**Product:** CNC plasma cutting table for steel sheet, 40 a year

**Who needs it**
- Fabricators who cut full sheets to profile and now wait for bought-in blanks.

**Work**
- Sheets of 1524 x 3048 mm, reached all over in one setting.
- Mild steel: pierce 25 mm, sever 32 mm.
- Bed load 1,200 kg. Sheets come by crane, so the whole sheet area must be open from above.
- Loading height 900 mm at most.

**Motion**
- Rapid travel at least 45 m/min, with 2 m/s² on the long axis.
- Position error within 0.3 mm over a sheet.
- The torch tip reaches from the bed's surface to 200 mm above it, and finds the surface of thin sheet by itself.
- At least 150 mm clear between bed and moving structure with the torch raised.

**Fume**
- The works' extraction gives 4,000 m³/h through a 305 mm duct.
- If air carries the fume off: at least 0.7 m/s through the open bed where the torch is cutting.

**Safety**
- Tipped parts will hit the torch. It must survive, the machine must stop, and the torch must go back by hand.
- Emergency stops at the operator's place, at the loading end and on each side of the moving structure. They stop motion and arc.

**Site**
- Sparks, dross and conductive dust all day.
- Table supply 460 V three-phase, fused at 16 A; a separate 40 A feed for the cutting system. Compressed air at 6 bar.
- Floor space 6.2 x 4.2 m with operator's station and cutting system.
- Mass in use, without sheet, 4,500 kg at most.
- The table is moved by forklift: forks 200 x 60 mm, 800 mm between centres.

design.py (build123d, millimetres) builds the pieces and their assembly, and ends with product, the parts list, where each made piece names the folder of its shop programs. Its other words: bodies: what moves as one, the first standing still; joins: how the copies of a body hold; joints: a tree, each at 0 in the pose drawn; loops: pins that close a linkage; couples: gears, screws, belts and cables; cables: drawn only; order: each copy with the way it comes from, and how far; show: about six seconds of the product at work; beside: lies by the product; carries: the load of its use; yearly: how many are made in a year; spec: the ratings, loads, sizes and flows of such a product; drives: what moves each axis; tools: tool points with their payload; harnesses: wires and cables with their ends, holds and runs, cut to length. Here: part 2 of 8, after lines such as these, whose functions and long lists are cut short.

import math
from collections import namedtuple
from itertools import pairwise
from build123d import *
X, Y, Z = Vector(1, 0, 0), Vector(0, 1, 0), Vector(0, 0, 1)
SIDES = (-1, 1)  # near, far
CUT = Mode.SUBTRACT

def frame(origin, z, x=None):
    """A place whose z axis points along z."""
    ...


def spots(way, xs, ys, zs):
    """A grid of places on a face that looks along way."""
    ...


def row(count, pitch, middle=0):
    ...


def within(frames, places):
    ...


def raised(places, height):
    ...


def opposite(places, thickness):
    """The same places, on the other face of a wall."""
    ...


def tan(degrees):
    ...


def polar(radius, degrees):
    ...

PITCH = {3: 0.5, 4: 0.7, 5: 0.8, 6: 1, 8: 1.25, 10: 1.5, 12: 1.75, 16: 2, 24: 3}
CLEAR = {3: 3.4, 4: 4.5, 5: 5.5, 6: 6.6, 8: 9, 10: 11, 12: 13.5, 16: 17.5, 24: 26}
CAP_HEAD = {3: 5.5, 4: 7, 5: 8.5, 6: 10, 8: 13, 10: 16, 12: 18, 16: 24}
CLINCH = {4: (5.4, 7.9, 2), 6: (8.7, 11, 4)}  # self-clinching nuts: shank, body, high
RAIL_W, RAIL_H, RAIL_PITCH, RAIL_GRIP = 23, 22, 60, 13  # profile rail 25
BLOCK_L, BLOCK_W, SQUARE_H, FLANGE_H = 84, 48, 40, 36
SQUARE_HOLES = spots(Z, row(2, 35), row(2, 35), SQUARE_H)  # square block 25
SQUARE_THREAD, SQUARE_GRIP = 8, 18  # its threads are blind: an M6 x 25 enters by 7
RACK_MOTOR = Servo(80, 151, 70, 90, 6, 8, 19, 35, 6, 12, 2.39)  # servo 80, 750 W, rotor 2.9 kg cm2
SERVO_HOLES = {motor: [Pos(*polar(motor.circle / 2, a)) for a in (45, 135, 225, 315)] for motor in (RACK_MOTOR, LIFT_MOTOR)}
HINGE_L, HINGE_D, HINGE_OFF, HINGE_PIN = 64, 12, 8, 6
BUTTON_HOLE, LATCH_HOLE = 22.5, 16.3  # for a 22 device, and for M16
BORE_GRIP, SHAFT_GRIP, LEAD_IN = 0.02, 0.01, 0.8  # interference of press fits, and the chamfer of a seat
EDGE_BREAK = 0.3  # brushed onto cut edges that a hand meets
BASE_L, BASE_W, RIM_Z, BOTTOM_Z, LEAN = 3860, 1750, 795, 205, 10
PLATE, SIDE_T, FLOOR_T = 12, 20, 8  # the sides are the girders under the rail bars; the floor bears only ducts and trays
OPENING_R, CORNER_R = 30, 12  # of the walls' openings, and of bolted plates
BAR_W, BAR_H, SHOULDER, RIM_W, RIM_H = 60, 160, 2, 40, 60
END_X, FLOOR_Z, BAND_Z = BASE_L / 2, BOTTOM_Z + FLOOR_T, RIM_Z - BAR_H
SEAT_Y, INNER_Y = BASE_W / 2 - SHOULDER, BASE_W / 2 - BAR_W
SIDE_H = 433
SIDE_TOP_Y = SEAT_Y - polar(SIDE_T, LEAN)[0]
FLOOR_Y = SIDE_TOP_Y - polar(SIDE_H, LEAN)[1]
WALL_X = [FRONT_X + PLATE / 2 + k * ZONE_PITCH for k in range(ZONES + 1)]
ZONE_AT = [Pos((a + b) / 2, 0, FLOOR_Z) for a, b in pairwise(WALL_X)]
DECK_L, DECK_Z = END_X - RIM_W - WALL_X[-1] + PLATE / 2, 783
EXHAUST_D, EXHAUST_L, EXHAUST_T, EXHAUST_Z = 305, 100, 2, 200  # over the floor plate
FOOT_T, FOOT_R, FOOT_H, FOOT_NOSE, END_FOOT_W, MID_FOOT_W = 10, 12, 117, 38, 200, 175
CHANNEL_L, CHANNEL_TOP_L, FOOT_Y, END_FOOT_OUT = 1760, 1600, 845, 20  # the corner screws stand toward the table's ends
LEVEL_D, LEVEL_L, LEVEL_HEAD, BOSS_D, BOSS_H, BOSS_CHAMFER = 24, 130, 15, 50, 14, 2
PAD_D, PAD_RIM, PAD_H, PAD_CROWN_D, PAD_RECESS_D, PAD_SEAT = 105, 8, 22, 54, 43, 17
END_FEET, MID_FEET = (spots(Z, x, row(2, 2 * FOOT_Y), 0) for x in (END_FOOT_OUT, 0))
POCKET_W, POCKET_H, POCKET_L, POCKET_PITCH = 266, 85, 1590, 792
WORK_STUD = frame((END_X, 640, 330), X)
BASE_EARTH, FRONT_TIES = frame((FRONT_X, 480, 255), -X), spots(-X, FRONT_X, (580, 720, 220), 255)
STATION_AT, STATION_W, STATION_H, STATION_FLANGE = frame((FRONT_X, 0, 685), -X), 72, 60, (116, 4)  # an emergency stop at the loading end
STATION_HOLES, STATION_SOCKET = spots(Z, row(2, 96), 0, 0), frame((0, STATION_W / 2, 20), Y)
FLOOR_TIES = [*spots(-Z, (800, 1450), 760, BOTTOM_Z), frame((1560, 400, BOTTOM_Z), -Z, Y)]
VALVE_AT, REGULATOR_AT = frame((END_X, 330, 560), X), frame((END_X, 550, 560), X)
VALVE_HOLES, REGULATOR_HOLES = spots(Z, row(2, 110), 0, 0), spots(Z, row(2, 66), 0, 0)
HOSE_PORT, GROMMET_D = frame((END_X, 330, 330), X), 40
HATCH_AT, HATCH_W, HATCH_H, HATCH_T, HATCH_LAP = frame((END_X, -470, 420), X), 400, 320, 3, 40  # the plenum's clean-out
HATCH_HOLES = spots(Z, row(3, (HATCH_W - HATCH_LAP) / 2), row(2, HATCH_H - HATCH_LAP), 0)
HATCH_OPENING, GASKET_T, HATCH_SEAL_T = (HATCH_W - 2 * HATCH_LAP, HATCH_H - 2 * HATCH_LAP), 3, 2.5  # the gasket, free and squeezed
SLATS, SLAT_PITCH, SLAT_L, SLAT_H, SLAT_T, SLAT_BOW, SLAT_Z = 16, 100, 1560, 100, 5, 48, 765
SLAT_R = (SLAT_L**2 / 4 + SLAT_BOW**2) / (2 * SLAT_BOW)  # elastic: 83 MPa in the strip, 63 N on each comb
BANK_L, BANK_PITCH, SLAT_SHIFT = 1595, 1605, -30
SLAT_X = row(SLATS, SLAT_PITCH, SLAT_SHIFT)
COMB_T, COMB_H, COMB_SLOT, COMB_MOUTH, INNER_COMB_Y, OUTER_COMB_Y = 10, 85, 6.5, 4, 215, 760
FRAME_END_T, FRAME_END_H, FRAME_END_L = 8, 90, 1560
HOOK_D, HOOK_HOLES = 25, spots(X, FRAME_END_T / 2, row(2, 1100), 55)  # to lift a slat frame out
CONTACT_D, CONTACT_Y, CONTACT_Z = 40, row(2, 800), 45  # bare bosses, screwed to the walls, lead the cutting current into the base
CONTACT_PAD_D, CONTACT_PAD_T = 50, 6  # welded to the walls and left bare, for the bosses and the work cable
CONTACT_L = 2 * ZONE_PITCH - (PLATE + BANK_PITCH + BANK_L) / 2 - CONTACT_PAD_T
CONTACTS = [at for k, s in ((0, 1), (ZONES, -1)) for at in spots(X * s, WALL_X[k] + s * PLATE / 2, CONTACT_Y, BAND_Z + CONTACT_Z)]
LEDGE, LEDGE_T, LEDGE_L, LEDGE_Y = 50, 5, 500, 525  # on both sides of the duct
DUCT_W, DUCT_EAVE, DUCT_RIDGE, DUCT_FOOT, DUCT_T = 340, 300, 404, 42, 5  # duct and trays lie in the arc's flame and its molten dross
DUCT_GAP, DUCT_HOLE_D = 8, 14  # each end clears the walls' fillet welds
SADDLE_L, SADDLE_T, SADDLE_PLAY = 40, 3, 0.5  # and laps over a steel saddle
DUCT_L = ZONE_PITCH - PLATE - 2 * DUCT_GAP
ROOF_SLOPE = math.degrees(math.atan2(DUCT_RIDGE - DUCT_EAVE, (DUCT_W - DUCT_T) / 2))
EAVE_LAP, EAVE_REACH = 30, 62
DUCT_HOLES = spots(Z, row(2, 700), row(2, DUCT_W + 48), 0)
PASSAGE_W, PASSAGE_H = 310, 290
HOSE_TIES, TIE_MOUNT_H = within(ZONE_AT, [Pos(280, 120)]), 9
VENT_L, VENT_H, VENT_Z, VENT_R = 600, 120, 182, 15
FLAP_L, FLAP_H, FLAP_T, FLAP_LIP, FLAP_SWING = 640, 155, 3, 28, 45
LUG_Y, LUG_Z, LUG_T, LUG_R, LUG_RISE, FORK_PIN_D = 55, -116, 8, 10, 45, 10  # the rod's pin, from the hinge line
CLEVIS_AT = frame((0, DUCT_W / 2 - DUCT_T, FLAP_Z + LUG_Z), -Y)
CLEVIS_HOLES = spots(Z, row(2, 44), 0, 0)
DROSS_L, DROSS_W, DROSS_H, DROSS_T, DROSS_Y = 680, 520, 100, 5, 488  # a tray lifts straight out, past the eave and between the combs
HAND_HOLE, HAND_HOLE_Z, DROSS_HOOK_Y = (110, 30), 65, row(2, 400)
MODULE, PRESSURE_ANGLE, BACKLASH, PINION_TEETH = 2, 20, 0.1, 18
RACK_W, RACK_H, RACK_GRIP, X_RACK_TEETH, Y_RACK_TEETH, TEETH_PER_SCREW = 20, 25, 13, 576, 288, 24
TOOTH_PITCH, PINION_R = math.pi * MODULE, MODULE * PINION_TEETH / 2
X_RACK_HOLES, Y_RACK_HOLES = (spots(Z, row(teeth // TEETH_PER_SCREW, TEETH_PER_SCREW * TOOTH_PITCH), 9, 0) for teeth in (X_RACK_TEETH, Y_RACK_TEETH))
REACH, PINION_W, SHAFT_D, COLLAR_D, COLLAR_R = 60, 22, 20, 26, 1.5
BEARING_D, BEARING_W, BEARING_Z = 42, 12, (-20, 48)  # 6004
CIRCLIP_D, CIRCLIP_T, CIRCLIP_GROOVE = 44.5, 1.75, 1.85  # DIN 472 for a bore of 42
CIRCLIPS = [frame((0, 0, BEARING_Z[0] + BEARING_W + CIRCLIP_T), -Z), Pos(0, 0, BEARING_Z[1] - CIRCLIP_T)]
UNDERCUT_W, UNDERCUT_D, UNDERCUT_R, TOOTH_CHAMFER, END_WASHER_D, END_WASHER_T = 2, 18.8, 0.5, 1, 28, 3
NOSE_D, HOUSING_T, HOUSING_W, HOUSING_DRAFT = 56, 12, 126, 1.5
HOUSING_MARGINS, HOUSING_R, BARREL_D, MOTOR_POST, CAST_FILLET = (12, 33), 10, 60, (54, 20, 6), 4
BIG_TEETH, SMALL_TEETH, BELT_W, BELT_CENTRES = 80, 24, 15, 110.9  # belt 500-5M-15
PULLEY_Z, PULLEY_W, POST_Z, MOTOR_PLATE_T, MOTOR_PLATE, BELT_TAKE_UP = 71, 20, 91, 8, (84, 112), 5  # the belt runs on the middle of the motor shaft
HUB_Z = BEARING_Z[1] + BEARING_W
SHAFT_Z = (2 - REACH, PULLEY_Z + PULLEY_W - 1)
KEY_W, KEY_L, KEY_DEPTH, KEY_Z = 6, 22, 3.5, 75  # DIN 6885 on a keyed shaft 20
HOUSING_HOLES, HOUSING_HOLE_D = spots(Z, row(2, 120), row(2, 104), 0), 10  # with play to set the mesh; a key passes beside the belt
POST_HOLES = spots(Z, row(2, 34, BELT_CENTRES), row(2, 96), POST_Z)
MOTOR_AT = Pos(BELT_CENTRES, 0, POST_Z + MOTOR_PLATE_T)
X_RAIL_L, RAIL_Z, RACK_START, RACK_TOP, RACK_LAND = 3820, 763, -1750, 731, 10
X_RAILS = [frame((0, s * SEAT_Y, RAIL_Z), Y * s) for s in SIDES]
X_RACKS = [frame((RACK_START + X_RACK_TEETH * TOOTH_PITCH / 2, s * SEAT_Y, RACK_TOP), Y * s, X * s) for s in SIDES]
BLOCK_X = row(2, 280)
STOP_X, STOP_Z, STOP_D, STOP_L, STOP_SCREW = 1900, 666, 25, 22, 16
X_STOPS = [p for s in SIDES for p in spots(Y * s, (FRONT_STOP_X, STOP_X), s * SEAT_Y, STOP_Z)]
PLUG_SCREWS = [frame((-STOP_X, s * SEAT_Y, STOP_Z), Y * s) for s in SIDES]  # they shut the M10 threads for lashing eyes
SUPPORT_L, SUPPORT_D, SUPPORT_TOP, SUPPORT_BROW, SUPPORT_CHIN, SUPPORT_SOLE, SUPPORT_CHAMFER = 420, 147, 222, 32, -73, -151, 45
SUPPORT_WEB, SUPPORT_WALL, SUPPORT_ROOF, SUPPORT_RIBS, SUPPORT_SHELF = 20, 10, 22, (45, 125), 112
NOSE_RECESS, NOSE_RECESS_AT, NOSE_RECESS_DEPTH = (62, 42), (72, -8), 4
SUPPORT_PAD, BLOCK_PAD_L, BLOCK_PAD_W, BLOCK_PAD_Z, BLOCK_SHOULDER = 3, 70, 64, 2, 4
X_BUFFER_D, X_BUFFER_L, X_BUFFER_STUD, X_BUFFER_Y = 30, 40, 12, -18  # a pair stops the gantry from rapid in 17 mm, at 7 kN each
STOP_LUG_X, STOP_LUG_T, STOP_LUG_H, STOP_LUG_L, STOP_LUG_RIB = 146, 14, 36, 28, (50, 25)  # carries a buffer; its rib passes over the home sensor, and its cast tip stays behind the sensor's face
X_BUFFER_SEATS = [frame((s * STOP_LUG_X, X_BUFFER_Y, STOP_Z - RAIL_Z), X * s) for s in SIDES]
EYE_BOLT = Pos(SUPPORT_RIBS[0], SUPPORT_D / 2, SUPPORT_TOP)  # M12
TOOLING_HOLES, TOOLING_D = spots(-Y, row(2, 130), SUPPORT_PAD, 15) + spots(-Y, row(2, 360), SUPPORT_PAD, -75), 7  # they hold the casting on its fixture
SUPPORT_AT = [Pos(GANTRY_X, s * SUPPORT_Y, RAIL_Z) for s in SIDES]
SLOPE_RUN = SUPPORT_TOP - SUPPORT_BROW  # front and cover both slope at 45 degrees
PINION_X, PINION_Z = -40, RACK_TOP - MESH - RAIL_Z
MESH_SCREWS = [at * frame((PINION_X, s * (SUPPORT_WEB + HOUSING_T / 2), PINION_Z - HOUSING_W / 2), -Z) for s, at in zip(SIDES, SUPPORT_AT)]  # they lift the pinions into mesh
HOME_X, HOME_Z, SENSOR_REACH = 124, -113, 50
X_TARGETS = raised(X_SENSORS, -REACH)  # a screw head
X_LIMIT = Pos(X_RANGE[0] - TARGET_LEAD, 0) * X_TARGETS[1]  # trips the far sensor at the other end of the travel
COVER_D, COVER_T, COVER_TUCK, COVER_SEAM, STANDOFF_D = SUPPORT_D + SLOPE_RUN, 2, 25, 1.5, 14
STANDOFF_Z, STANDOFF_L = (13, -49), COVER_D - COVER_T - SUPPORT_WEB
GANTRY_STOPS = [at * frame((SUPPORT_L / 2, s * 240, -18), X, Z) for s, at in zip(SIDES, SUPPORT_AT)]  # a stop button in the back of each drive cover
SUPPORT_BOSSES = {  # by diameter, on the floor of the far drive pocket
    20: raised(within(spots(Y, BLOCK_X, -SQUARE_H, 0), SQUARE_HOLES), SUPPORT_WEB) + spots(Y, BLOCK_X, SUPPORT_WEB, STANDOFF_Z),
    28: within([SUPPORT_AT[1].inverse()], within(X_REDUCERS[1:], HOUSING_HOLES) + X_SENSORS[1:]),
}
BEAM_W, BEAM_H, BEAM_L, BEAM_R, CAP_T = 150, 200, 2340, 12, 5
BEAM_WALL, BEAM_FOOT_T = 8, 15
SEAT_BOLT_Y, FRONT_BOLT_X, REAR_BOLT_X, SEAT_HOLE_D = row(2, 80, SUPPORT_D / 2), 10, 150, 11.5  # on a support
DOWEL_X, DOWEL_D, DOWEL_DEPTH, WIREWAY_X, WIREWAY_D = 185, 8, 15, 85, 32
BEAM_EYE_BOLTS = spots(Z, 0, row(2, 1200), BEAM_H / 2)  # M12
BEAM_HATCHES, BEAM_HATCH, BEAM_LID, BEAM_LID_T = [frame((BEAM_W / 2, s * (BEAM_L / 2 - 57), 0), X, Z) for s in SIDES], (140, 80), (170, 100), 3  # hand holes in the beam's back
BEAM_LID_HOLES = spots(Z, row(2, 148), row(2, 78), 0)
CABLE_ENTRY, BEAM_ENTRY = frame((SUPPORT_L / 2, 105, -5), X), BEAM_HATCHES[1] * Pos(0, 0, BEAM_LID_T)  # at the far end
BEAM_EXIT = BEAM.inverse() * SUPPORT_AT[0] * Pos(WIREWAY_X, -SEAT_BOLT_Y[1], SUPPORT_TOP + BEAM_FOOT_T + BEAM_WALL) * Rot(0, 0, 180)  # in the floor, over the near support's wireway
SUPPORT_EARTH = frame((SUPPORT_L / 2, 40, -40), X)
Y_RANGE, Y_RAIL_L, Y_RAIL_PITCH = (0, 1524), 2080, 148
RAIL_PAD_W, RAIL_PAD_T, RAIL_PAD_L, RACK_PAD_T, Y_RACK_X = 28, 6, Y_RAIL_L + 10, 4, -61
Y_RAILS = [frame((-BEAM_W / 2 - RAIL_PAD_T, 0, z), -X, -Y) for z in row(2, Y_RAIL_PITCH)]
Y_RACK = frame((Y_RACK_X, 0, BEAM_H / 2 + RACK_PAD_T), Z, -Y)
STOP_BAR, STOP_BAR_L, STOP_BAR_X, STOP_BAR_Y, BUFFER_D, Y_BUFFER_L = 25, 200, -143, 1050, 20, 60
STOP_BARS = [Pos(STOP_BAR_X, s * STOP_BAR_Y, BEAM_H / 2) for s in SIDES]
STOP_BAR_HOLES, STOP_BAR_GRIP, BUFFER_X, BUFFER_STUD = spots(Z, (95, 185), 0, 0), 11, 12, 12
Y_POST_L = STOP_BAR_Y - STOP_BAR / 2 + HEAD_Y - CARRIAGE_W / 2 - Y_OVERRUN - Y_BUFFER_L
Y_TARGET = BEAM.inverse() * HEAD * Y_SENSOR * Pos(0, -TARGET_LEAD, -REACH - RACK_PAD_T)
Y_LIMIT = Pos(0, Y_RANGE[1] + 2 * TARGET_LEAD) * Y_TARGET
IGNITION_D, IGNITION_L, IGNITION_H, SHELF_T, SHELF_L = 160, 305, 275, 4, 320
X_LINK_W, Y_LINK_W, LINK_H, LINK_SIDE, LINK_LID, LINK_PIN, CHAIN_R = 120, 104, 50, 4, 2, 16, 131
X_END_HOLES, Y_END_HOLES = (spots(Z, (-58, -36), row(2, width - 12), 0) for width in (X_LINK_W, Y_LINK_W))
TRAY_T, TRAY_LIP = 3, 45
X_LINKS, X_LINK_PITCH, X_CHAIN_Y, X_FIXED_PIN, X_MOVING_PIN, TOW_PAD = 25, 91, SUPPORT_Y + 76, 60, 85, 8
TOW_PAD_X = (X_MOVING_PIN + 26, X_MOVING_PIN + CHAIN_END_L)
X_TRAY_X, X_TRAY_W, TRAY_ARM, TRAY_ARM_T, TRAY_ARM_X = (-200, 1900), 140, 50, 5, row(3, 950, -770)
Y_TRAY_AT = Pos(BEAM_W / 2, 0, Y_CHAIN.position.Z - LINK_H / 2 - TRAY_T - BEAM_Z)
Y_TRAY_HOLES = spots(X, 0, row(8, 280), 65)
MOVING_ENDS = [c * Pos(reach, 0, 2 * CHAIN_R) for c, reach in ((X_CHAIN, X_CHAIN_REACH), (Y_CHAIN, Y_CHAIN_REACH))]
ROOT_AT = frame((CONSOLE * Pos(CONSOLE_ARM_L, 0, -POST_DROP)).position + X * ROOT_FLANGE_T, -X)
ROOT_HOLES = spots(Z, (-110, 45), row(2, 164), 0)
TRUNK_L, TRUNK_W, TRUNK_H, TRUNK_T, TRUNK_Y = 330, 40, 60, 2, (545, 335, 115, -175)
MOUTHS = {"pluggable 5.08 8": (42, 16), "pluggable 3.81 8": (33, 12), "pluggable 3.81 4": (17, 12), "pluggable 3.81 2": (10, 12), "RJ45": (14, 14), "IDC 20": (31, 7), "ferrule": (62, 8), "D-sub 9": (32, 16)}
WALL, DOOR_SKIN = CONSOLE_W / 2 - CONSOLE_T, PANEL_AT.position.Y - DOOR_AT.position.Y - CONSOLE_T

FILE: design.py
WALL_TIES = {
    **{f"{loom} wall": frame((WALL, y, z), -X, Z) for loom, y, z in zip(("control", "power"), TRUNK_Y[1:], (195, 160))},
    **{name: frame((WALL, y, z), -X) for name, y, z in (("control hinge", 260, 280), ("power hinge", -90, 280), ("field top", 215, 100), ("field high", 0, 125), ("field low", -380, 125), ("field foot", -505, 165))},
    "mains wall": frame((-WALL, -500, 100), X),
}
DOOR_TIES = {
    name: frame((x, y, DOOR_SKIN), -Z, along)
    for name, x, y, along in (("control door", 150, -60, Y), ("control fork", 50, -125, X), ("keypad", -25, -125, X), ("power door", 120, -440, Y), ("power fork", 15, -500, X))
}
EARTH_STUDS, STUD_FLANGE = [frame((WALL, -150, 200), -X), frame((-80, -545, DOOR_SKIN), -Z)], 2

# ---------------------------------------------------------------- Plasma source
SOURCE_L, SOURCE_W, SOURCE_H = 1080, 570, 970
SOURCE = Pos(1507, 2215, 0)
GAS_L, GAS_W, GAS_H = 435, 290, 325
GAS_AT = SOURCE * Pos(135, 80, SOURCE_H)
FITTING_D, FITTING_L = 16, 28
SHROUD_D, SHROUD_L, SHROUD_THREAD, PILOT_WAY = 22, 36, 10, 8  # insulating caps over the studs of the arc circuit
SOURCE_PORTS = spots(X, SOURCE_L / 2 - 4, row(5, 45, -60), 420)
WORK_PORT = frame((SOURCE_L / 2 - 4, -220, 220), X)
START_PORT, PROCESS_PORT, GAS_CONTROL_PORT, MAINS_PORT = (frame((SOURCE_L / 2 - 4, y, z), X) for y, z in ((-120, 220), (-60, 220), (120, 800), (200, 300)))
REMOTE_PORT = frame((SOURCE_L / 2 - 4, 0, 220), X)  # while this loop is open, the source's mains contactor and gas valves stay off
GAS_SOCKET = frame((GAS_L / 2, 40, 80), X)
GAS_PORTS, GAS_INLETS = spots(-X, -GAS_L / 2, (-90, -50), 55), spots(Y, row(2, 60), GAS_W / 2, 200)
SUPPLY_PORTS = [frame((IGNITION_D / 2, y, z), X) for y, z in ((-62, 26), (-62, 125), (-62, 75), (-128, 125), (-95, 125), (-128, 26), (-95, 26))]
POWER_PORTS, FLUID_PORTS = SUPPLY_PORTS[:3], SUPPLY_PORTS[3:]
IGNITION_LID, IGNITION_LID_SCREWS = 25, spots(-X, -IGNITION_D / 2, row(2, 272), row(3, 120, IGNITION_H / 2))
GAS_HANDLE_X, GAS_HANDLE_L, GAS_HANDLE_H, GAS_HANDLE_T = 60, 190, 26, 8
ELBOW_AT, ELBOW_R, ELBOW_TURN = Pos(IGNITION_D / 2, 20, 180), 80, 55
ELBOW_ROOT, LEAD_PORT = (ELBOW_AT * Rot(0, -turn, 0) * frame((0, 0, -ELBOW_R), X) for turn in (0, ELBOW_TURN))
TORCH_GAS_PORTS = [frame((-IGNITION_D / 2, y, z), -X) for y, z in ((98, 16), (84, 16), (0, 196))]


# ================================================================ Features that pieces share; they act on the part being built
def block(xs, ys, zs, mode=Mode.ADD):
    """A box between pairs of coordinates; a single number is a width about zero."""
    spans = [(-v / 2, v / 2) if isinstance(v, (int, float)) else sorted(v) for v in (xs, ys, zs)]
    with Locations(tuple(sum(s) / 2 for s in spans)):
        Box(*(b - a for a, b in spans), mode=mode)


def rod(d, z0, z1, at=(Pos(),), mode=Mode.ADD):
    """A cylinder on the z axis of each place."""
    with Locations(*raised(at, (z0 + z1) / 2)):
        Cylinder(d / 2, abs(z1 - z0), mode=mode)


def prism(outline, z0, z1, plane=Plane.XY, radius=0, mode=Mode.ADD):
    """A polygon, its corners rounded, extruded between two heights over the plane."""
    if sum(a[0] * b[1] - a[1] * b[0] for a, b in pairwise([*outline, outline[0]])) < 0:
        outline = outline[::-1]
    with BuildSketch(plane.offset(z0)) as sketch:
        Polygon(*outline, align=None)
        if radius:
            fillet(sketch.vertices(), radius)
    extrude(sketch.sketch, z1 - z0, dir=plane.z_dir, mode=mode)


def oblong(w, h, x=0, y=0):
    return [(x - w / 2, y - h / 2), (x + w / 2, y - h / 2), (x + w / 2, y + h / 2), (x - w / 2, y + h / 2)]


def hexagon(flats):
    return [polar(flats / math.sqrt(3), 60 * k) for k in range(6)]


def both_halves(half):
    """An outline and its mirror image about the second axis."""
    return [*half, *((-u, v) for u, v in reversed(half) if u)]


def turned(profile, mode=Mode.ADD):
    """A profile of (radius, z) revolved about z."""
    with BuildSketch(Plane.XZ) as sketch:
        Polygon(*profile, align=None)
    revolve(sketch.sketch, Axis.Z, mode=mode)


def slot(at, length, width, z0, z1, mode=CUT):
    for place in at:
        with BuildSketch(Plane(place).offset(z0)) as sketch:
            SlotOverall(length, width)
        extrude(sketch.sketch, z1 - z0, mode=mode)


def drill(at, d, depth):
    rod(d, -depth, 0, at, CUT)


def tap(at, d, depth):
    """Blind threads; the core hole runs three pitches deeper."""
    drill(at, round(d - PITCH[d] + 0.01, 1), depth + 3 * PITCH[d])
    drill(at, d, depth)


def lead_in(at, d):
    """A chamfer at the mouth of a seat."""
    with Locations(*at):
        Cone(d / 2, d / 2 + LEAD_IN, LEAD_IN, align=(Align.CENTER, Align.CENTER, Align.MAX), mode=CUT)


def socket_mouths(sockets):
    """The openings of a bought unit for its plugs."""
    for plug, place in sockets:
        prism(oblong(*MOUTHS[plug]), -3, 0, Plane(place), mode=CUT)


def counterbore(d):
    return math.ceil(CAP_HEAD[d] + 0.5)


def screw_holes(at, d, thickness, grip=None):
    """Clearance holes through a wall that lies on these places, counterbored down to grip."""
    rod(CLEAR[d], 0, thickness, at, CUT)
    if grip:
        rod(counterbore(d), grip, thickness, at, CUT)


def folded(path, t, z0, z1, plane=Plane.XY, radius=None):
    """Sheet bent along parallel lines: path runs through the middle of its thickness."""
    with BuildSketch(plane.offset(z0)) as sketch:
        with BuildLine():
            FilletPolyline(*path, radius=(radius or t) + t / 2)
        trace(line_width=t)
    extrude(sketch.sketch, z1 - z0, dir=plane.z_dir)


def folded_box(t, *facets, seam=0.3):
    """Sheet folded round a convex shape at an inside radius of t, from the corners of its outside faces.
    Each facet hangs by a bend on the first one that shares an edge with it; other shared edges are seams."""
    facets = [[Vector(c) for c in f] for f in facets]
    middle = sum((c for f in facets for c in f), Vector()) / sum(map(len, facets))
    normal = lambda f: (f[1] - f[0]).cross(f[2] - f[1]).normalized()
    facets = [f if normal(f).dot(f[0] - middle) > 0 else f[::-1] for f in facets]
    edges = [list(pairwise([*f, f[0]])) for f in facets]
    beside = [[next((j for j, other in enumerate(edges) if (b, a) in other), None) for a, b in own] for own in edges]
    parent = [min(j for j in near if j is not None) if i else None for i, near in enumerate(beside)]
    angle = lambda i, j: normal(facets[i]).get_angle(normal(facets[j]))
    flats = []
    for i, f in enumerate(facets):
        inset = [0 if j is None else 2 * t * tan(angle(i, j) / 2) if j == parent[i] or i == parent[j] else t * tan(angle(i, j) / 2) + seam for j in beside[i]]
        ways = [(b - a).normalized() for a, b in edges[i]]
        flats.append([c + (ways[k] * inset[k - 1] - ways[k - 1] * inset[k]) / ways[k - 1].cross(ways[k]).length for k, c in enumerate(f)])
    for i, flat in enumerate(flats):
        n, j = normal(facets[i]), parent[i]
        if i:
            k, m = beside[i].index(j), beside[j].index(i)
            a, b = flat[k], flat[(k + 1) % len(flat)]
            way = (b - a).normalized()
            start = a + way * max(0, (flats[j][(m + 1) % len(flats[j])] - a).dot(way))
            end = b + way * min(0, (flats[j][m] - b).dot(way))
            section = Face(Wire.make_polygon([start, end, end - n * t, start - n * t]))
            revolve(section, Axis(a - n * 2 * t, way), angle(i, j))
        extrude(Face(Wire.make_polygon(flat)), t, dir=-n)


def seen_from(origin, places):
    """Places in the coordinates of the piece that stands at origin."""
    return within([origin.inverse()], places)


def break_edges(part, size, among=None):
    """Chamfers the long square edges that cutting leaves on sheet; size 0 gives the piece as it is cut."""
    if size:
        faces = [(face, face.edges()) for face in part.faces()]
        normals = lambda edge: [face.normal_at(edge @ 0.5) for face, edges in faces if edge in edges]
        long = [edge for edge in (among or part.edges()).filter_by(GeomType.LINE) if edge.length > 25]
        chamfer([edge for edge in long if abs(Vector.dot(*normals(edge))) < 0.1], size)


def rail_holes(length):
    return spots(Z, row(int((length - 30) // RAIL_PITCH) + 1, RAIL_PITCH), 0, 0)


# ================================================================ Base
def make_floor_plate(edge=EDGE_BREAK):
    with BuildPart() as part:
        block(BASE_L, 2 * FLOOR_Y, (0, FLOOR_T))
        drill(seen_from(Pos(0, 0, BOTTOM_Z), within(ZONE_AT, DUCT_HOLES)), 8, FLOOR_T)
        drill(seen_from(Pos(0, 0, BOTTOM_Z), HOSE_TIES + FLOOR_TIES), 6, FLOOR_T)
        break_edges(part, edge, part.edges().group_by(Axis.Z)[0])
    return part.part


def make_side_plate(edge=EDGE_BREAK):
    """Hangs from its inner top edge; the lean opens a weld groove under the rail bar."""
    with BuildPart() as part:
        block(BASE_L, (0, SIDE_T), (-SIDE_H, 0))
        break_edges(part, edge, part.edges() - part.edges().filter_by(Axis.X).group_by(Axis.Y)[0])  # but for the roots of the welds
    return part.part


def wall_outline(top):
    """Across the trough, from the floor plate up to the height top."""
    high = BAND_Z - FLOOR_Z
    half = [(SIDE_TOP_Y - high * tan(LEAN), 0), (SIDE_TOP_Y, high)]
    return both_halves(half + [(INNER_Y, high), (INNER_Y, top - FLOOR_Z)] * (top > BAND_Z))


def make_bulkhead(top=BAND_Z):
    with BuildPart() as part:
        prism(wall_outline(top), -PLATE / 2, PLATE / 2, Plane.YZ)
        prism(oblong(PASSAGE_W, 2 * PASSAGE_H), -PLATE, PLATE, Plane.YZ, OPENING_R, CUT)
    return part.part


def make_deck_wall():
    with BuildPart() as part:
        add(make_bulkhead(DECK_Z - PLATE))
        drill(seen_from(Pos(WALL_X[-1], 0, FLOOR_Z), CONTACTS[2:]), 10, PLATE)
    return part.part


def make_front_plate():
    at = Pos(WALL_X[0], 0, FLOOR_Z)
    with BuildPart() as part:
        prism(wall_outline(RIM_Z - RIM_H), -PLATE / 2, PLATE / 2, Plane.YZ)
        drill(seen_from(at, within([ROOT_AT], ROOT_HOLES)), 12, PLATE)
        drill(seen_from(at, CONTACTS[:2]), 10, PLATE)
        drill(seen_from(at, [BASE_EARTH, *FRONT_TIES, *within([STATION_AT], STATION_HOLES)]), 6, PLATE)
    return part.part


def make_rear_plate():
    at = Pos(END_X - PLATE / 2, 0, FLOOR_Z)
    with BuildPart() as part:
        prism(wall_outline(RIM_Z - RIM_H), -PLATE / 2, PLATE / 2, Plane.YZ)
        drill(spots(X, PLATE / 2, 0, EXHAUST_Z), EXHAUST_D - 4 * EXHAUST_T, PLATE)
        drill(seen_from(at, [WORK_STUD]), 10, PLATE)
        drill(seen_from(at, [HOSE_PORT]), GROMMET_D, PLATE)
        drill(seen_from(at, within([VALVE_AT], VALVE_HOLES) + within([REGULATOR_AT], REGULATOR_HOLES)), 6, PLATE)
        prism(oblong(*HATCH_OPENING), -PLATE, 0, Plane(at.inverse() * HATCH_AT), OPENING_R, CUT)
        drill(seen_from(at, within([HATCH_AT], HATCH_HOLES)), 6, PLATE)
    return part.part


def make_plenum_hatch(thickness=HATCH_T):
    with BuildPart() as part:
        prism(oblong(HATCH_W, HATCH_H), 0, thickness, radius=CORNER_R)
        screw_holes(HATCH_HOLES, 6, thickness)
    return part.part


def make_hatch_gasket():
    with BuildPart() as part:
        add(make_plenum_hatch(GASKET_T))
        prism(oblong(*HATCH_OPENING), 0, GASKET_T, radius=OPENING_R, mode=CUT)
    return part.part


def make_rail_bar_far(limits=(X_LIMIT,)):
    """The outer face is milled back below two shoulders, the datums of the rail and of the rack."""
    at = Pos(0, SEAT_Y, RAIL_Z)
    shoulder, top, bottom = RAIL_W / 2, RIM_Z - RAIL_Z, BAND_Z - RAIL_Z
    with BuildPart() as part:
        prism([(SHOULDER - BAR_W, bottom), (0, bottom), (0, shoulder), (SHOULDER, shoulder), (SHOULDER, top), (SHOULDER - BAR_W, top)], -END_X, END_X, Plane.YZ)
        block(BASE_L, (0, SHOULDER), (RACK_TOP - RAIL_Z, RACK_TOP + RACK_LAND - RAIL_Z))
        tap(seen_from(at, within(X_RAILS[1:], rail_holes(X_RAIL_L)) + within(X_RACKS[1:], X_RACK_HOLES)), 6, 15)  # rail bed 25
        tap(seen_from(at, [X_TARGETS[1], *limits]), 8, 20)
        tap(seen_from(at, X_STOPS[2:]), STOP_SCREW, 28)
        tap(seen_from(at, PLUG_SCREWS[1:]), 10, 24)
    return part.part


def mirrored(shape):
    with BuildPart() as part:
        add(shape)
        mirror(about=Plane.XZ, mode=Mode.REPLACE)
    return part.part


def make_rail_bar_near():
    return mirrored(make_rail_bar_far(limits=()))


def make_stop_sleeve():
    """Its screw draws it tight on the rail bar; the gantry's buffer strikes both."""
    return make_ring(STOP_D, CLEAR[STOP_SCREW], STOP_L)


def make_rim_bar():
    with BuildPart() as part:
        block((0, RIM_W), 2 * INNER_Y, (-RIM_H, 0))
    return part.part


def make_parking_deck():
    with BuildPart() as part:
        block((-DECK_L, 0), 2 * INNER_Y, (-PLATE, 0))
    return part.part


def make_ledge():
    with BuildPart() as part:
        block((0, LEDGE), LEDGE_L, (-LEDGE, 0))
        block((LEDGE_T, LEDGE), LEDGE_L, (-LEDGE, -LEDGE_T), CUT)
    return part.part


def make_exhaust_spigot():
    """For 12 inch duct."""
    return make_ring(EXHAUST_D, EXHAUST_D - 2 * EXHAUST_T, EXHAUST_L)


def channel(width, height, t):
    """The middle line of a U that stands on its back."""
    return both_halves([((width - t) / 2, height), ((width - t) / 2, t / 2)])


def make_foot_channel(width=END_FOOT_W, feet=END_FEET):
    """A cross member under the floor; each end slopes down to a nose with a levelling screw."""
    with BuildPart() as part:
        folded(channel(width, FOOT_H, FOOT_T), FOOT_T, -CHANNEL_L / 2, CHANNEL_L / 2, Plane.XZ, FOOT_R)
        for s in SIDES:
            prism([(s * CHANNEL_L / 2, FOOT_NOSE), (s * CHANNEL_TOP_L / 2, FOOT_H), (s * CHANNEL_L / 2, FOOT_H)], -width, width, Plane.YZ, mode=CUT)
        screw_holes(feet, LEVEL_D, FOOT_T)
    return part.part


def make_middle_foot_channel():
    return make_foot_channel(MID_FOOT_W, MID_FEET)


def make_foot_web(width=END_FOOT_W):
    """Leads the side plate's load into the channel; its corners clear the bends and vent the hollow."""
    half = width / 2 - FOOT_T
    with BuildPart() as part:
        prism(both_halves([(half - FOOT_R, 0), (half, FOOT_R), (half, FOOT_H - FOOT_T)]), -FOOT_T / 2, FOOT_T / 2, Plane.XZ)
    return part.part


def make_middle_foot_web():
    return make_foot_web(MID_FOOT_W)


def make_foot_boss():
    with BuildPart() as part:
        rod(BOSS_D, 0, BOSS_H)
        chamfer(part.edges().sort_by(Axis.Z)[-1], BOSS_CHAMFER)
        rod(LEVEL_D, 0, BOSS_H, mode=CUT)
    return part.part


def make_foot_pad():
    """The levelling screw's head turns in its recess."""
    with BuildPart() as part:
        turned([(0, 0), (PAD_D / 2, 0), (PAD_D / 2, PAD_RIM), (PAD_CROWN_D / 2, PAD_H), (PAD_RECESS_D / 2, PAD_H), (PAD_RECESS_D / 2, PAD_SEAT), (0, PAD_SEAT)])
    return part.part


def make_fork_pocket():
    with BuildPart() as part:
        folded(channel(POCKET_W, POCKET_H, FOOT_T), FOOT_T, -POCKET_L / 2, POCKET_L / 2, Plane.XZ, FOOT_R)
    return part.part


# ================================================================ Bed and fume zones
def make_slat():
    """A flat strip, as the offset slots of the combs bow it."""
    half = math.degrees(math.asin(SLAT_L / 2 / SLAT_R))
    centre = Vector(SLAT_BOW - SLAT_R, 0, 0)
    out = Vector(*polar(1, -half))
    with BuildPart() as part:
        with BuildSketch(Plane(centre + out * SLAT_R, x_dir=out, z_dir=out.cross(Z))):
            Rectangle(SLAT_T, SLAT_H, align=(Align.CENTER, Align.MIN))
        revolve(axis=Axis(centre, Z), revolution_arc=2 * half)
    return part.part


def make_inner_comb(y=INNER_COMB_Y, side=-1):
    """One wall of each slot bears on the slat: the inner combs on its hollow side, the outer ones on its back."""
    face = SLAT_BOW - SLAT_R + math.sqrt((SLAT_R + side * SLAT_T / 2) ** 2 - (y - side * COMB_T / 2) ** 2)
    bow = face - side * COMB_SLOT / 2
    with BuildPart() as part:
        with BuildSketch(Plane.XZ) as sketch:
            Rectangle(BANK_L - 2 * FRAME_END_T, COMB_H, align=(Align.CENTER, Align.MIN))
            with Locations(*[(x + bow, SLAT_Z - SLAT_H - BAND_Z) for x in SLAT_X]):
                Rectangle(COMB_SLOT, COMB_H, align=(Align.CENTER, Align.MIN), mode=CUT)
            chamfer(sketch.vertices().group_by(Axis.Y)[-1].sort_by(Axis.X)[1:-1], COMB_MOUTH)  # guides the slats in
        extrude(amount=COMB_T / 2, both=True)
    return part.part


def make_outer_comb():
    return make_inner_comb(OUTER_COMB_Y, 1)


def make_frame_end():
    with BuildPart() as part:
        block(FRAME_END_T, FRAME_END_L, (0, FRAME_END_H))
        drill(HOOK_HOLES, HOOK_D, FRAME_END_T)
        drill(spots(X, FRAME_END_T / 2, CONTACT_Y, CONTACT_Z), CLEAR[12], FRAME_END_T)  # with play for the welded base
    return part.part


def make_contact_pad():
    return make_ring(CONTACT_PAD_D, CLEAR[10], CONTACT_PAD_T)


def make_contact_boss():
    return make_ring(CONTACT_D, CLEAR[12], CONTACT_L)


def make_duct():
    """Its gable sheds the dross over the eaves."""
    wall = (DUCT_W - DUCT_T) / 2
    with BuildPart() as part:
        folded(both_halves([(DUCT_W / 2 + DUCT_FOOT, DUCT_T / 2), (wall, DUCT_T / 2), (wall, DUCT_EAVE), (0, DUCT_RIDGE)]), DUCT_T, -DUCT_L / 2, DUCT_L / 2, Plane.YZ)
        prism(oblong(VENT_L, VENT_H, 0, VENT_Z), 0, DUCT_W, Plane.XZ, VENT_R, CUT)
        rod(DUCT_HOLE_D, 0, DUCT_T, DUCT_HOLES, CUT)
        drill(within([CLEVIS_AT], CLEVIS_HOLES), 6, DUCT_T)
    return part.part


def make_duct_eave():
    """Carries the roof on over the damper's hinges and the duct's screws, to the tray."""
    with BuildPart() as part:
        block(DUCT_L - 2 * DUCT_GAP, (-EAVE_LAP, EAVE_REACH), (0, DUCT_T))
    return part.part


def make_duct_saddle():
    """Welded to a wall from inside; its gable leads the duct down over it."""
    inset = (DUCT_T + SADDLE_T) / 2 + SADDLE_PLAY
    wall = (DUCT_W - DUCT_T) / 2 - inset
    gable = [(wall, 0), (wall, DUCT_EAVE - inset * tan(45 - ROOF_SLOPE / 2)), (0, DUCT_RIDGE - inset / polar(1, ROOF_SLOPE)[0])]
    with BuildPart() as part:
        folded(both_halves(gable), SADDLE_T, 0, SADDLE_L, Plane.YZ)
    return part.part


def make_damper_flap():
    """About its hinge line."""
    face, top = HINGE_OFF - FLAP_T / 2, -HINGE_OFF - FLAP_T / 2
    with BuildPart() as part:
        folded([(HINGE_OFF - FLAP_LIP, top), (face, top), (face, -HINGE_OFF - FLAP_H)], FLAP_T, -FLAP_L / 2, FLAP_L / 2, Plane.YZ)
    return part.part


def make_flap_lug():
    with BuildPart() as part:
        with BuildSketch(Plane.YZ):
            Polygon((HINGE_OFF - LUG_Y, -LUG_R), (0, -LUG_R), (0, LUG_R), (HINGE_OFF - LUG_Y, LUG_RISE), align=None)
            Circle(LUG_R)
            Circle(FORK_PIN_D / 2, mode=CUT)
        extrude(amount=LUG_T / 2, both=True)
    return part.part


def pan_facets(length, width, depth):
    """A floor on z = 0 and four walls."""
    corners = oblong(length, width)
    return [[(*c, 0) for c in corners], *([(*a, 0), (*b, 0), (*b, depth), (*a, depth)] for a, b in pairwise([*corners, corners[0]]))]


def make_dross_tray():
    with BuildPart() as part:
        folded_box(DROSS_T, *pan_facets(DROSS_L, DROSS_W, DROSS_H))
        slot(spots(X, 0, 0, HAND_HOLE_Z), *HAND_HOLE, -DROSS_L, DROSS_L)
        rod(HOOK_D, -DROSS_L, DROSS_L, spots(X, 0, DROSS_HOOK_Y, HAND_HOLE_Z), CUT)  # for a four-leg sling
    return part.part


# ================================================================ Racks and reducers
def make_x_rack(count=X_RACK_TEETH, holes=X_RACK_HOLES):
    """Teeth toward +y; both ends lie in the middle of a gap."""
    root, depth, end = RACK_H - 2.25 * MODULE, 2.25 * MODULE, count * TOOTH_PITCH / 2
    floor = TOOTH_PITCH / 4 - 1.25 * MODULE * tan(PRESSURE_ANGLE)
    mouth = floor + depth * tan(PRESSURE_ANGLE)
    tooth = [(floor, root), (mouth, RACK_H), (TOOTH_PITCH - mouth, RACK_H), (TOOTH_PITCH - floor, root)]
    teeth = [(k * TOOTH_PITCH + x - end, y) for k in range(count) for x, y in tooth]
    with BuildPart() as part:
        extrude(Face(Wire.make_polygon([(-end, 0), (end, 0), (end, root), *teeth[::-1], (-end, root)])), RACK_W)
        screw_holes(holes, 6, RACK_W, RACK_GRIP)
    return part.part


def make_y_rack():
    return make_x_rack(Y_RACK_TEETH, Y_RACK_HOLES)


def pinion_outline():
    """Involute teeth, the first on +x."""
    base, root, tip = polar(PINION_R, PRESSURE_ANGLE)[0], PINION_R - 1.25 * MODULE, PINION_R + MODULE
    involute = lambda r: math.degrees(math.sqrt((r / base) ** 2 - 1) - math.acos(base / r))
    half = lambda r: 90 / PINION_TEETH - math.degrees(BACKLASH / 2 / PINION_R) + involute(PINION_R) - involute(r)
    radii = [base + (tip - base) * (k / 5) ** 2 for k in range(6)]
    step = 360 / PINION_TEETH
    with BuildSketch() as sketch:
        with BuildLine():
            for at in (k * step for k in range(PINION_TEETH)):
                for s in SIDES:
                    Line(polar(root, at + s * half(base)), polar(base, at + s * half(base)))
                    Spline(*[polar(r, at + s * half(r)) for r in radii])
                CenterArc((0, 0), tip, at - half(tip), 2 * half(tip))
                CenterArc((0, 0), root, at + half(base), step - 2 * half(base))
        make_face()
    return sketch.sketch

def make_pinion_shaft():
    """The pinion is cut on its shaft; bearings, spacer and pulley are drawn against the collar."""
    (start, end), tip, edge = SHAFT_Z, PINION_R + MODULE, TOOTH_CHAMFER
    with BuildPart() as part:
        extrude(Pos(0, 0, start) * pinion_outline(), PINION_W, dir=Z)
        for z, s in ((start, 1), (start + PINION_W, -1)):
            turned([(tip - edge, z), (tip + edge, z), (tip + edge, z + 2 * s * edge)], CUT)
        rod(COLLAR_D, start + PINION_W, BEARING_Z[0])
        fillet(part.edges(Select.LAST).filter_by(GeomType.CIRCLE).sort_by(Axis.Z)[0], COLLAR_R)
        rod(UNDERCUT_D, BEARING_Z[0], BEARING_Z[0] + UNDERCUT_W)  # the grinding wheel's run-out
        rod(SHAFT_D + SHAFT_GRIP, BEARING_Z[0] + UNDERCUT_W, HUB_Z)  # shaft seat 6004
        fillet([e for e in part.edges().filter_by(GeomType.CIRCLE) if math.isclose(e.radius, UNDERCUT_D / 2)], UNDERCUT_R)
        rod(SHAFT_D, HUB_Z, end)  # keyed shaft 20
        chamfer(part.edges().sort_by(Axis.Z)[-1], edge)
        slot([frame((SHAFT_D / 2, 0, KEY_Z), X, Z)], KEY_L, KEY_W, -KEY_DEPTH, 0)
        tap([Pos(0, 0, end)], 6, 16)
    return part.part


def housing_casting(stock=0):
    """A flange with a bearing barrel and two posts for the motor plate, parted at the seat; stock lies on the faces that are machined."""
    x0, x1 = HOUSING_HOLES[0].position.X - HOUSING_MARGINS[0], BELT_CENTRES + HOUSING_MARGINS[1]
    with BuildPart() as part:
        with BuildSketch(Plane.XY.offset(-stock)):
            with Locations(((x0 + x1) / 2, 0)):
                RectangleRounded(x1 - x0, HOUSING_W, HOUSING_R)
        extrude(amount=HOUSING_T + stock, taper=HOUSING_DRAFT)
        with BuildSketch(Plane.XY.offset(HOUSING_T)):
            Circle(BARREL_D / 2)
        extrude(amount=HUB_Z - HOUSING_T + stock, taper=HOUSING_DRAFT)
        with BuildSketch(Plane.XY.offset(HOUSING_T)):
            with Locations(*[(BELT_CENTRES, p.position.Y) for p in POST_HOLES[:2]]):
                RectangleRounded(*MOTOR_POST)
        extrude(amount=POST_Z - HOUSING_T + stock, taper=HOUSING_DRAFT)
        flange_top = part.faces().filter_by(Plane.XY).sort_by(Axis.Z)[1]
        fillet([edge for root in flange_top.inner_wires() for edge in root.edges()], CAST_FILLET)
    return part.part


def make_reducer_housing():
    """One bore through both bearing seats; the outer rings bear on two circlips."""
    with BuildPart() as part:
        add(housing_casting())
        rod(NOSE_D, BEARING_Z[0], 0)
        rod(BEARING_D - BORE_GRIP, BEARING_Z[0], HUB_Z, mode=CUT)  # housing seat 6004
        lead_in([frame((0, 0, BEARING_Z[0]), -Z), Pos(0, 0, HUB_Z)], BEARING_D - BORE_GRIP)
        rod(CIRCLIP_D, 0, CIRCLIP_GROOVE, CIRCLIPS, CUT)
        rod(HOUSING_HOLE_D, 0, HOUSING_T, HOUSING_HOLES, CUT)
        tap(POST_HOLES, 6, 15)
    return part.part


def make_bearing_spacer():
    return make_ring(25, SHAFT_D + 0.5, BEARING_Z[1] - BEARING_Z[0] - BEARING_W)


def make_end_washer():
    return make_ring(END_WASHER_D, CLEAR[6], END_WASHER_T)


def make_motor_plate():
    """servo 80 input; the slots tension the belt."""
    with BuildPart() as part:
        prism(oblong(*MOTOR_PLATE), -MOTOR_PLATE_T, 0, radius=6)
        drill([Pos()], RACK_MOTOR.spigot, MOTOR_PLATE_T)
        lead_in([Pos()], RACK_MOTOR.spigot)
        drill(SERVO_HOLES[RACK_MOTOR], RACK_MOTOR.screw, MOTOR_PLATE_T)
        slot(seen_from(MOTOR_AT, POST_HOLES), CLEAR[6] + BELT_TAKE_UP, CLEAR[6], 0, MOTOR_PLATE_T)
    return part.part


# ================================================================ Gantry
def support_casting(stock=0):
    """The far hand: the drive lies in a pocket that opens outward, and ribs stiffen a middle web above it. Stock lies on the top and on the bosses."""
    half, wall, top, brow = SUPPORT_L / 2, SUPPORT_WALL, SUPPORT_TOP, SUPPORT_BROW
    sole = half - SUPPORT_CHAMFER
    outline = [(-half, brow), (-half, SUPPORT_CHIN), (-sole, SUPPORT_SOLE), (sole, SUPPORT_SOLE), (half, SUPPORT_CHIN), (half, top + wall), (SLOPE_RUN - half + wall, top + wall)]
    slope = lambda z: z - brow - half + 1.5 * wall
    drive_pocket = both_halves([(sole - 6, SUPPORT_SOLE + wall), (half - wall, SUPPORT_CHIN + 3), (half - wall, brow - 2)])
    lug = [(0, 0), (STOP_LUG_RIB[0], 0), STOP_LUG_RIB, (STOP_LUG_T, STOP_LUG_RIB[1]), (STOP_LUG_T, STOP_LUG_H), (0, STOP_LUG_H)]
    cells = []
    for z0, z1 in ((brow + wall, SUPPORT_SHELF - wall / 2), (SUPPORT_SHELF + wall / 2, top - SUPPORT_ROOF)):
        cells.append([(slope(z0), z0), (SUPPORT_RIBS[0] - wall / 2, z0), (SUPPORT_RIBS[0] - wall / 2, z1), (slope(z1), z1)])
        cells += [oblong(b - a - wall, z1 - z0, (a + b) / 2, (z0 + z1) / 2) for a, b in pairwise([*SUPPORT_RIBS, half - wall / 2])]
    with BuildPart() as part:
        prism(outline, -SUPPORT_D, -SUPPORT_PAD, Plane.XZ, CAST_FILLET)
        split(bisect_by=Plane.XY.offset(top + stock), keep=Keep.BOTTOM)
        prism(drive_pocket, -SUPPORT_D, SUPPORT_PAD - SUPPORT_WEB, Plane.XZ, 2 * CAST_FILLET, CUT)
        for d, places in SUPPORT_BOSSES.items():
            rod(d, -SUPPORT_PAD, stock, places)
        for cell in cells:
            prism(cell, -(SUPPORT_D - wall) / 2, 0, Plane.XZ, 1.5 * CAST_FILLET, CUT)
            prism(cell, -SUPPORT_D, -(SUPPORT_D + wall) / 2, Plane.XZ, 1.5 * CAST_FILLET, CUT)
        fillet(part.edges().filter_by(Plane.XZ).filter_by_position(Axis.Y, *row(2, wall, SUPPORT_D / 2)), CAST_FILLET)
        prism(oblong(*NOSE_RECESS, *NOSE_RECESS_AT), -half, NOSE_RECESS_DEPTH - half, Plane.YZ, CAST_FILLET, CUT)
        for s, x in zip(SIDES, BLOCK_X):
            prism([(s * (STOP_LUG_X - u), STOP_Z - RAIL_Z + STOP_LUG_H / 2 - v) for u, v in lug], -SUPPORT_PAD, STOP_LUG_L, Plane.XZ, CAST_FILLET)
            prism(oblong(BLOCK_PAD_L, BLOCK_PAD_W, x, BLOCK_PAD_Z), -SUPPORT_PAD, BLOCK_SHOULDER, Plane.XZ, CAST_FILLET)
    return part.part


def machined_support():
    """The gantry's weight rests on the blocks by the shoulders of two pads."""
    reducer, top = frame((PINION_X, SUPPORT_WEB, PINION_Z), Y), SUPPORT_TOP
    with BuildPart() as part:
        add(support_casting())
        block(SUPPORT_L, (-BLOCK_SHOULDER, 0), (-BLOCK_W, BLOCK_W / 2), CUT)
        drill([reducer], NOSE_D + 2, SUPPORT_WEB)
        drill(within([reducer], HOUSING_HOLES), 8, SUPPORT_WEB)
        screw_holes(within(spots(Y, BLOCK_X, -SQUARE_H, 0), SQUARE_HOLES), 6, SUPPORT_WEB, SQUARE_GRIP)  # square block 25 table
        drill(spots(Y, BLOCK_X, SUPPORT_WEB, STANDOFF_Z), 6, SUPPORT_WEB)
        drill(spots(Y, HOME_X, SUPPORT_WEB, HOME_Z), 12, SUPPORT_WEB)
        drill(TOOLING_HOLES, TOOLING_D, SUPPORT_WEB)
        drill(spots(Z, FRONT_BOLT_X, SEAT_BOLT_Y, top), SEAT_HOLE_D, SUPPORT_ROOF)
        drill(spots(Z, REAR_BOLT_X, SEAT_BOLT_Y, top), 10, SUPPORT_ROOF)
        tap([EYE_BOLT], 12, 21)
        tap(X_BUFFER_SEATS, 8, X_BUFFER_STUD + 3)
        rod(8, 0, 2 * SUPPORT_WALL, seen_from(SUPPORT_AT[1], MESH_SCREWS[1:]), CUT)
        drill(spots(Z, WIREWAY_X, SEAT_BOLT_Y[1], top), WIREWAY_D, SLOPE_RUN + 2)
    return part.part


def make_end_support_near():
    return mirrored(machined_support())


def make_end_support_far():
    """It also locates the beam, and tows the X carrier by a pad under its sole."""
    holes = seen_from(SUPPORT_AT[1], opposite(within(MOVING_ENDS[:1], X_END_HOLES), -LINK_H / 2))
    with BuildPart() as part:
        add(machined_support())
        block(TOW_PAD_X, (SUPPORT_PAD, SUPPORT_D), (SUPPORT_SOLE - TOW_PAD, SUPPORT_SOLE))
        drill(holes, 6, TOW_PAD + SUPPORT_WALL)
        drill([CABLE_ENTRY], GROMMET_D, SUPPORT_WALL)
        drill([SUPPORT_EARTH], 6, SUPPORT_WALL)
        drill(spots(Z, DOWEL_X, SEAT_BOLT_Y, SUPPORT_TOP), DOWEL_D - BORE_GRIP, DOWEL_DEPTH)
    return part.part


def make_drive_cover_far(edge=EDGE_BREAK):
    half, rim, sole = SUPPORT_L / 2, SUPPORT_D + COVER_SEAM, SUPPORT_L / 2 - SUPPORT_CHAMFER
    rise = COVER_D - rim
    brow, chin = ([(s * half, COVER_D, z) for s in SIDES] for z in (SUPPORT_BROW, SUPPORT_CHIN))
    tuck = [(s * sole, COVER_D - COVER_TUCK, SUPPORT_SOLE) for s in SIDES]
    peak = [(x, rim, SUPPORT_BROW + rise) for x in (rise - half, half)]
    inner = lambda corner: (corner[0], rim, corner[2])
    with BuildPart() as part:
        folded_box(
            COVER_T,
            [*brow, *chin[::-1]],
            [*brow, *peak[::-1]],
            [brow[0], chin[0], inner(chin[0]), inner(brow[0])],
            [brow[1], chin[1], inner(chin[1]), peak[1]],
            [*chin, *tuck[::-1]],
            [*tuck, inner(tuck[1]), inner(tuck[0])],
            [brow[0], inner(brow[0]), peak[0]],
            *([c, t, inner(t), inner(c)] for c, t in zip(chin, tuck)),
        )
        drill(spots(Y, BLOCK_X, COVER_D, STANDOFF_Z), CLEAR[6], COVER_T)
        drill(seen_from(SUPPORT_AT[1], GANTRY_STOPS[1:]), BUTTON_HOLE, COVER_T)  # 22 hole
        break_edges(part, edge)
    return part.part


def make_drive_cover_near(edge=EDGE_BREAK):
    return mirrored(make_drive_cover_far(edge))


def make_cover_standoff():
    with BuildPart() as part:
        prism(hexagon(STANDOFF_D), 0, STANDOFF_L)
        tap([Rot(180, 0, 0), Pos(0, 0, STANDOFF_L)], 6, 15)
    return part.part


def make_beam_tube():
    with BuildPart() as part:
        with BuildSketch(Plane.XZ):
            RectangleRounded(BEAM_W, BEAM_H, BEAM_R)
            RectangleRounded(BEAM_W - 2 * BEAM_WALL, BEAM_H - 2 * BEAM_WALL, BEAM_R - BEAM_WALL, mode=CUT)
        extrude(amount=BEAM_L / 2, both=True)
        drill(raised(within(Y_RAILS, rail_holes(Y_RAIL_L)), -RAIL_PAD_T) + raised(within([Y_RACK], Y_RACK_HOLES), -RACK_PAD_T) + within([Y_TRAY_AT], Y_TRAY_HOLES), 6, BEAM_WALL)
        drill(within(STOP_BARS, STOP_BAR_HOLES), 10, BEAM_WALL)
        drill([Y_TARGET, Y_LIMIT], 8, BEAM_WALL)
        drill([BEAM_EXIT], GROMMET_D, BEAM_WALL)
        for hatch in BEAM_HATCHES:
            prism(oblong(*BEAM_HATCH), -BEAM_WALL, 0, Plane(hatch), OPENING_R, CUT)
        drill(within(BEAM_HATCHES, BEAM_LID_HOLES), 6, BEAM_WALL)
        drill(BEAM_EYE_BOLTS, 12, BEAM_WALL)
    return part.part


def make_beam_cap():
    with BuildPart() as part:
        prism(oblong(BEAM_W, BEAM_H), 0, CAP_T, radius=BEAM_R / 2)
    return part.part


def make_beam_lid():
    with BuildPart() as part:
        prism(oblong(*BEAM_LID), 0, BEAM_LID_T, radius=CORNER_R)
        screw_holes(BEAM_LID_HOLES, 6, BEAM_LID_T)
    return part.part


def make_entry_plate():
    """Shuts the far hand hole round the cables."""
    with BuildPart() as part:
        add(make_beam_lid())
        rod(GROMMET_D, 0, BEAM_LID_T, mode=CUT)
    return part.part


def make_rail_pad():
    """rail bed 25, with a shoulder under the rail."""
    with BuildPart() as part:
        block(RAIL_PAD_L, RAIL_PAD_W, (-RAIL_PAD_T, SHOULDER))
        block(RAIL_PAD_L, (-RAIL_W / 2, RAIL_PAD_W), (0, SHOULDER), CUT)
        drill(rail_holes(Y_RAIL_L), 6, RAIL_PAD_T)
    return part.part


def make_rack_pad():
    """A shoulder backs the rack."""
    length = round(Y_RACK_TEETH * TOOTH_PITCH)
    with BuildPart() as part:
        block(length, (RACK_H - RAIL_PAD_W, RACK_H), (-RACK_PAD_T, SHOULDER))
        block(length, (0, RACK_H), (0, SHOULDER), CUT)
        drill(Y_RACK_HOLES, 6, RACK_PAD_T)
    return part.part


def make_beam_foot():
    """About the middle line of a support's top, so that it serves both ends."""
    ys = [y - SUPPORT_D / 2 for y in SEAT_BOLT_Y]
    with BuildPart() as part:
        block((SLOPE_RUN - SUPPORT_L / 2, SUPPORT_L / 2), SUPPORT_D, (0, BEAM_FOOT_T))
        for x, d in ((FRONT_BOLT_X, 10), (REAR_BOLT_X, SEAT_HOLE_D), (DOWEL_X, DOWEL_D), (WIREWAY_X, GROMMET_D + 5)):
            drill(spots(Z, x, ys, BEAM_FOOT_T), d, BEAM_FOOT_T)
    return part.part


def make_stop_bar():
    with BuildPart() as part:
        block((0, STOP_BAR_L), STOP_BAR, (0, STOP_BAR))
        screw_holes(STOP_BAR_HOLES, 10, STOP_BAR, STOP_BAR_GRIP)
        drill(spots(Y, BUFFER_X, STOP_BAR / 2, STOP_BAR / 2), 6, STOP_BAR)
    return part.part


def make_buffer_post():
    """Brings a Y buffer up to the end of the travel."""
    with BuildPart() as part:
        rod(BUFFER_D, 0, Y_POST_L)
        tap([Rot(180, 0, 0), Pos(0, 0, Y_POST_L)], 6, BUFFER_STUD + 3)
    return part.part


def make_x_tray(edge=EDGE_BREAK):
    with BuildPart() as part:
        folded(channel(X_TRAY_W, TRAY_LIP, TRAY_T), TRAY_T, *X_TRAY_X, Plane.YZ)
        rod(CLINCH[6][0], 0, TRAY_T, X_END_HOLES, CUT)
        break_edges(part, edge)
    return part.part
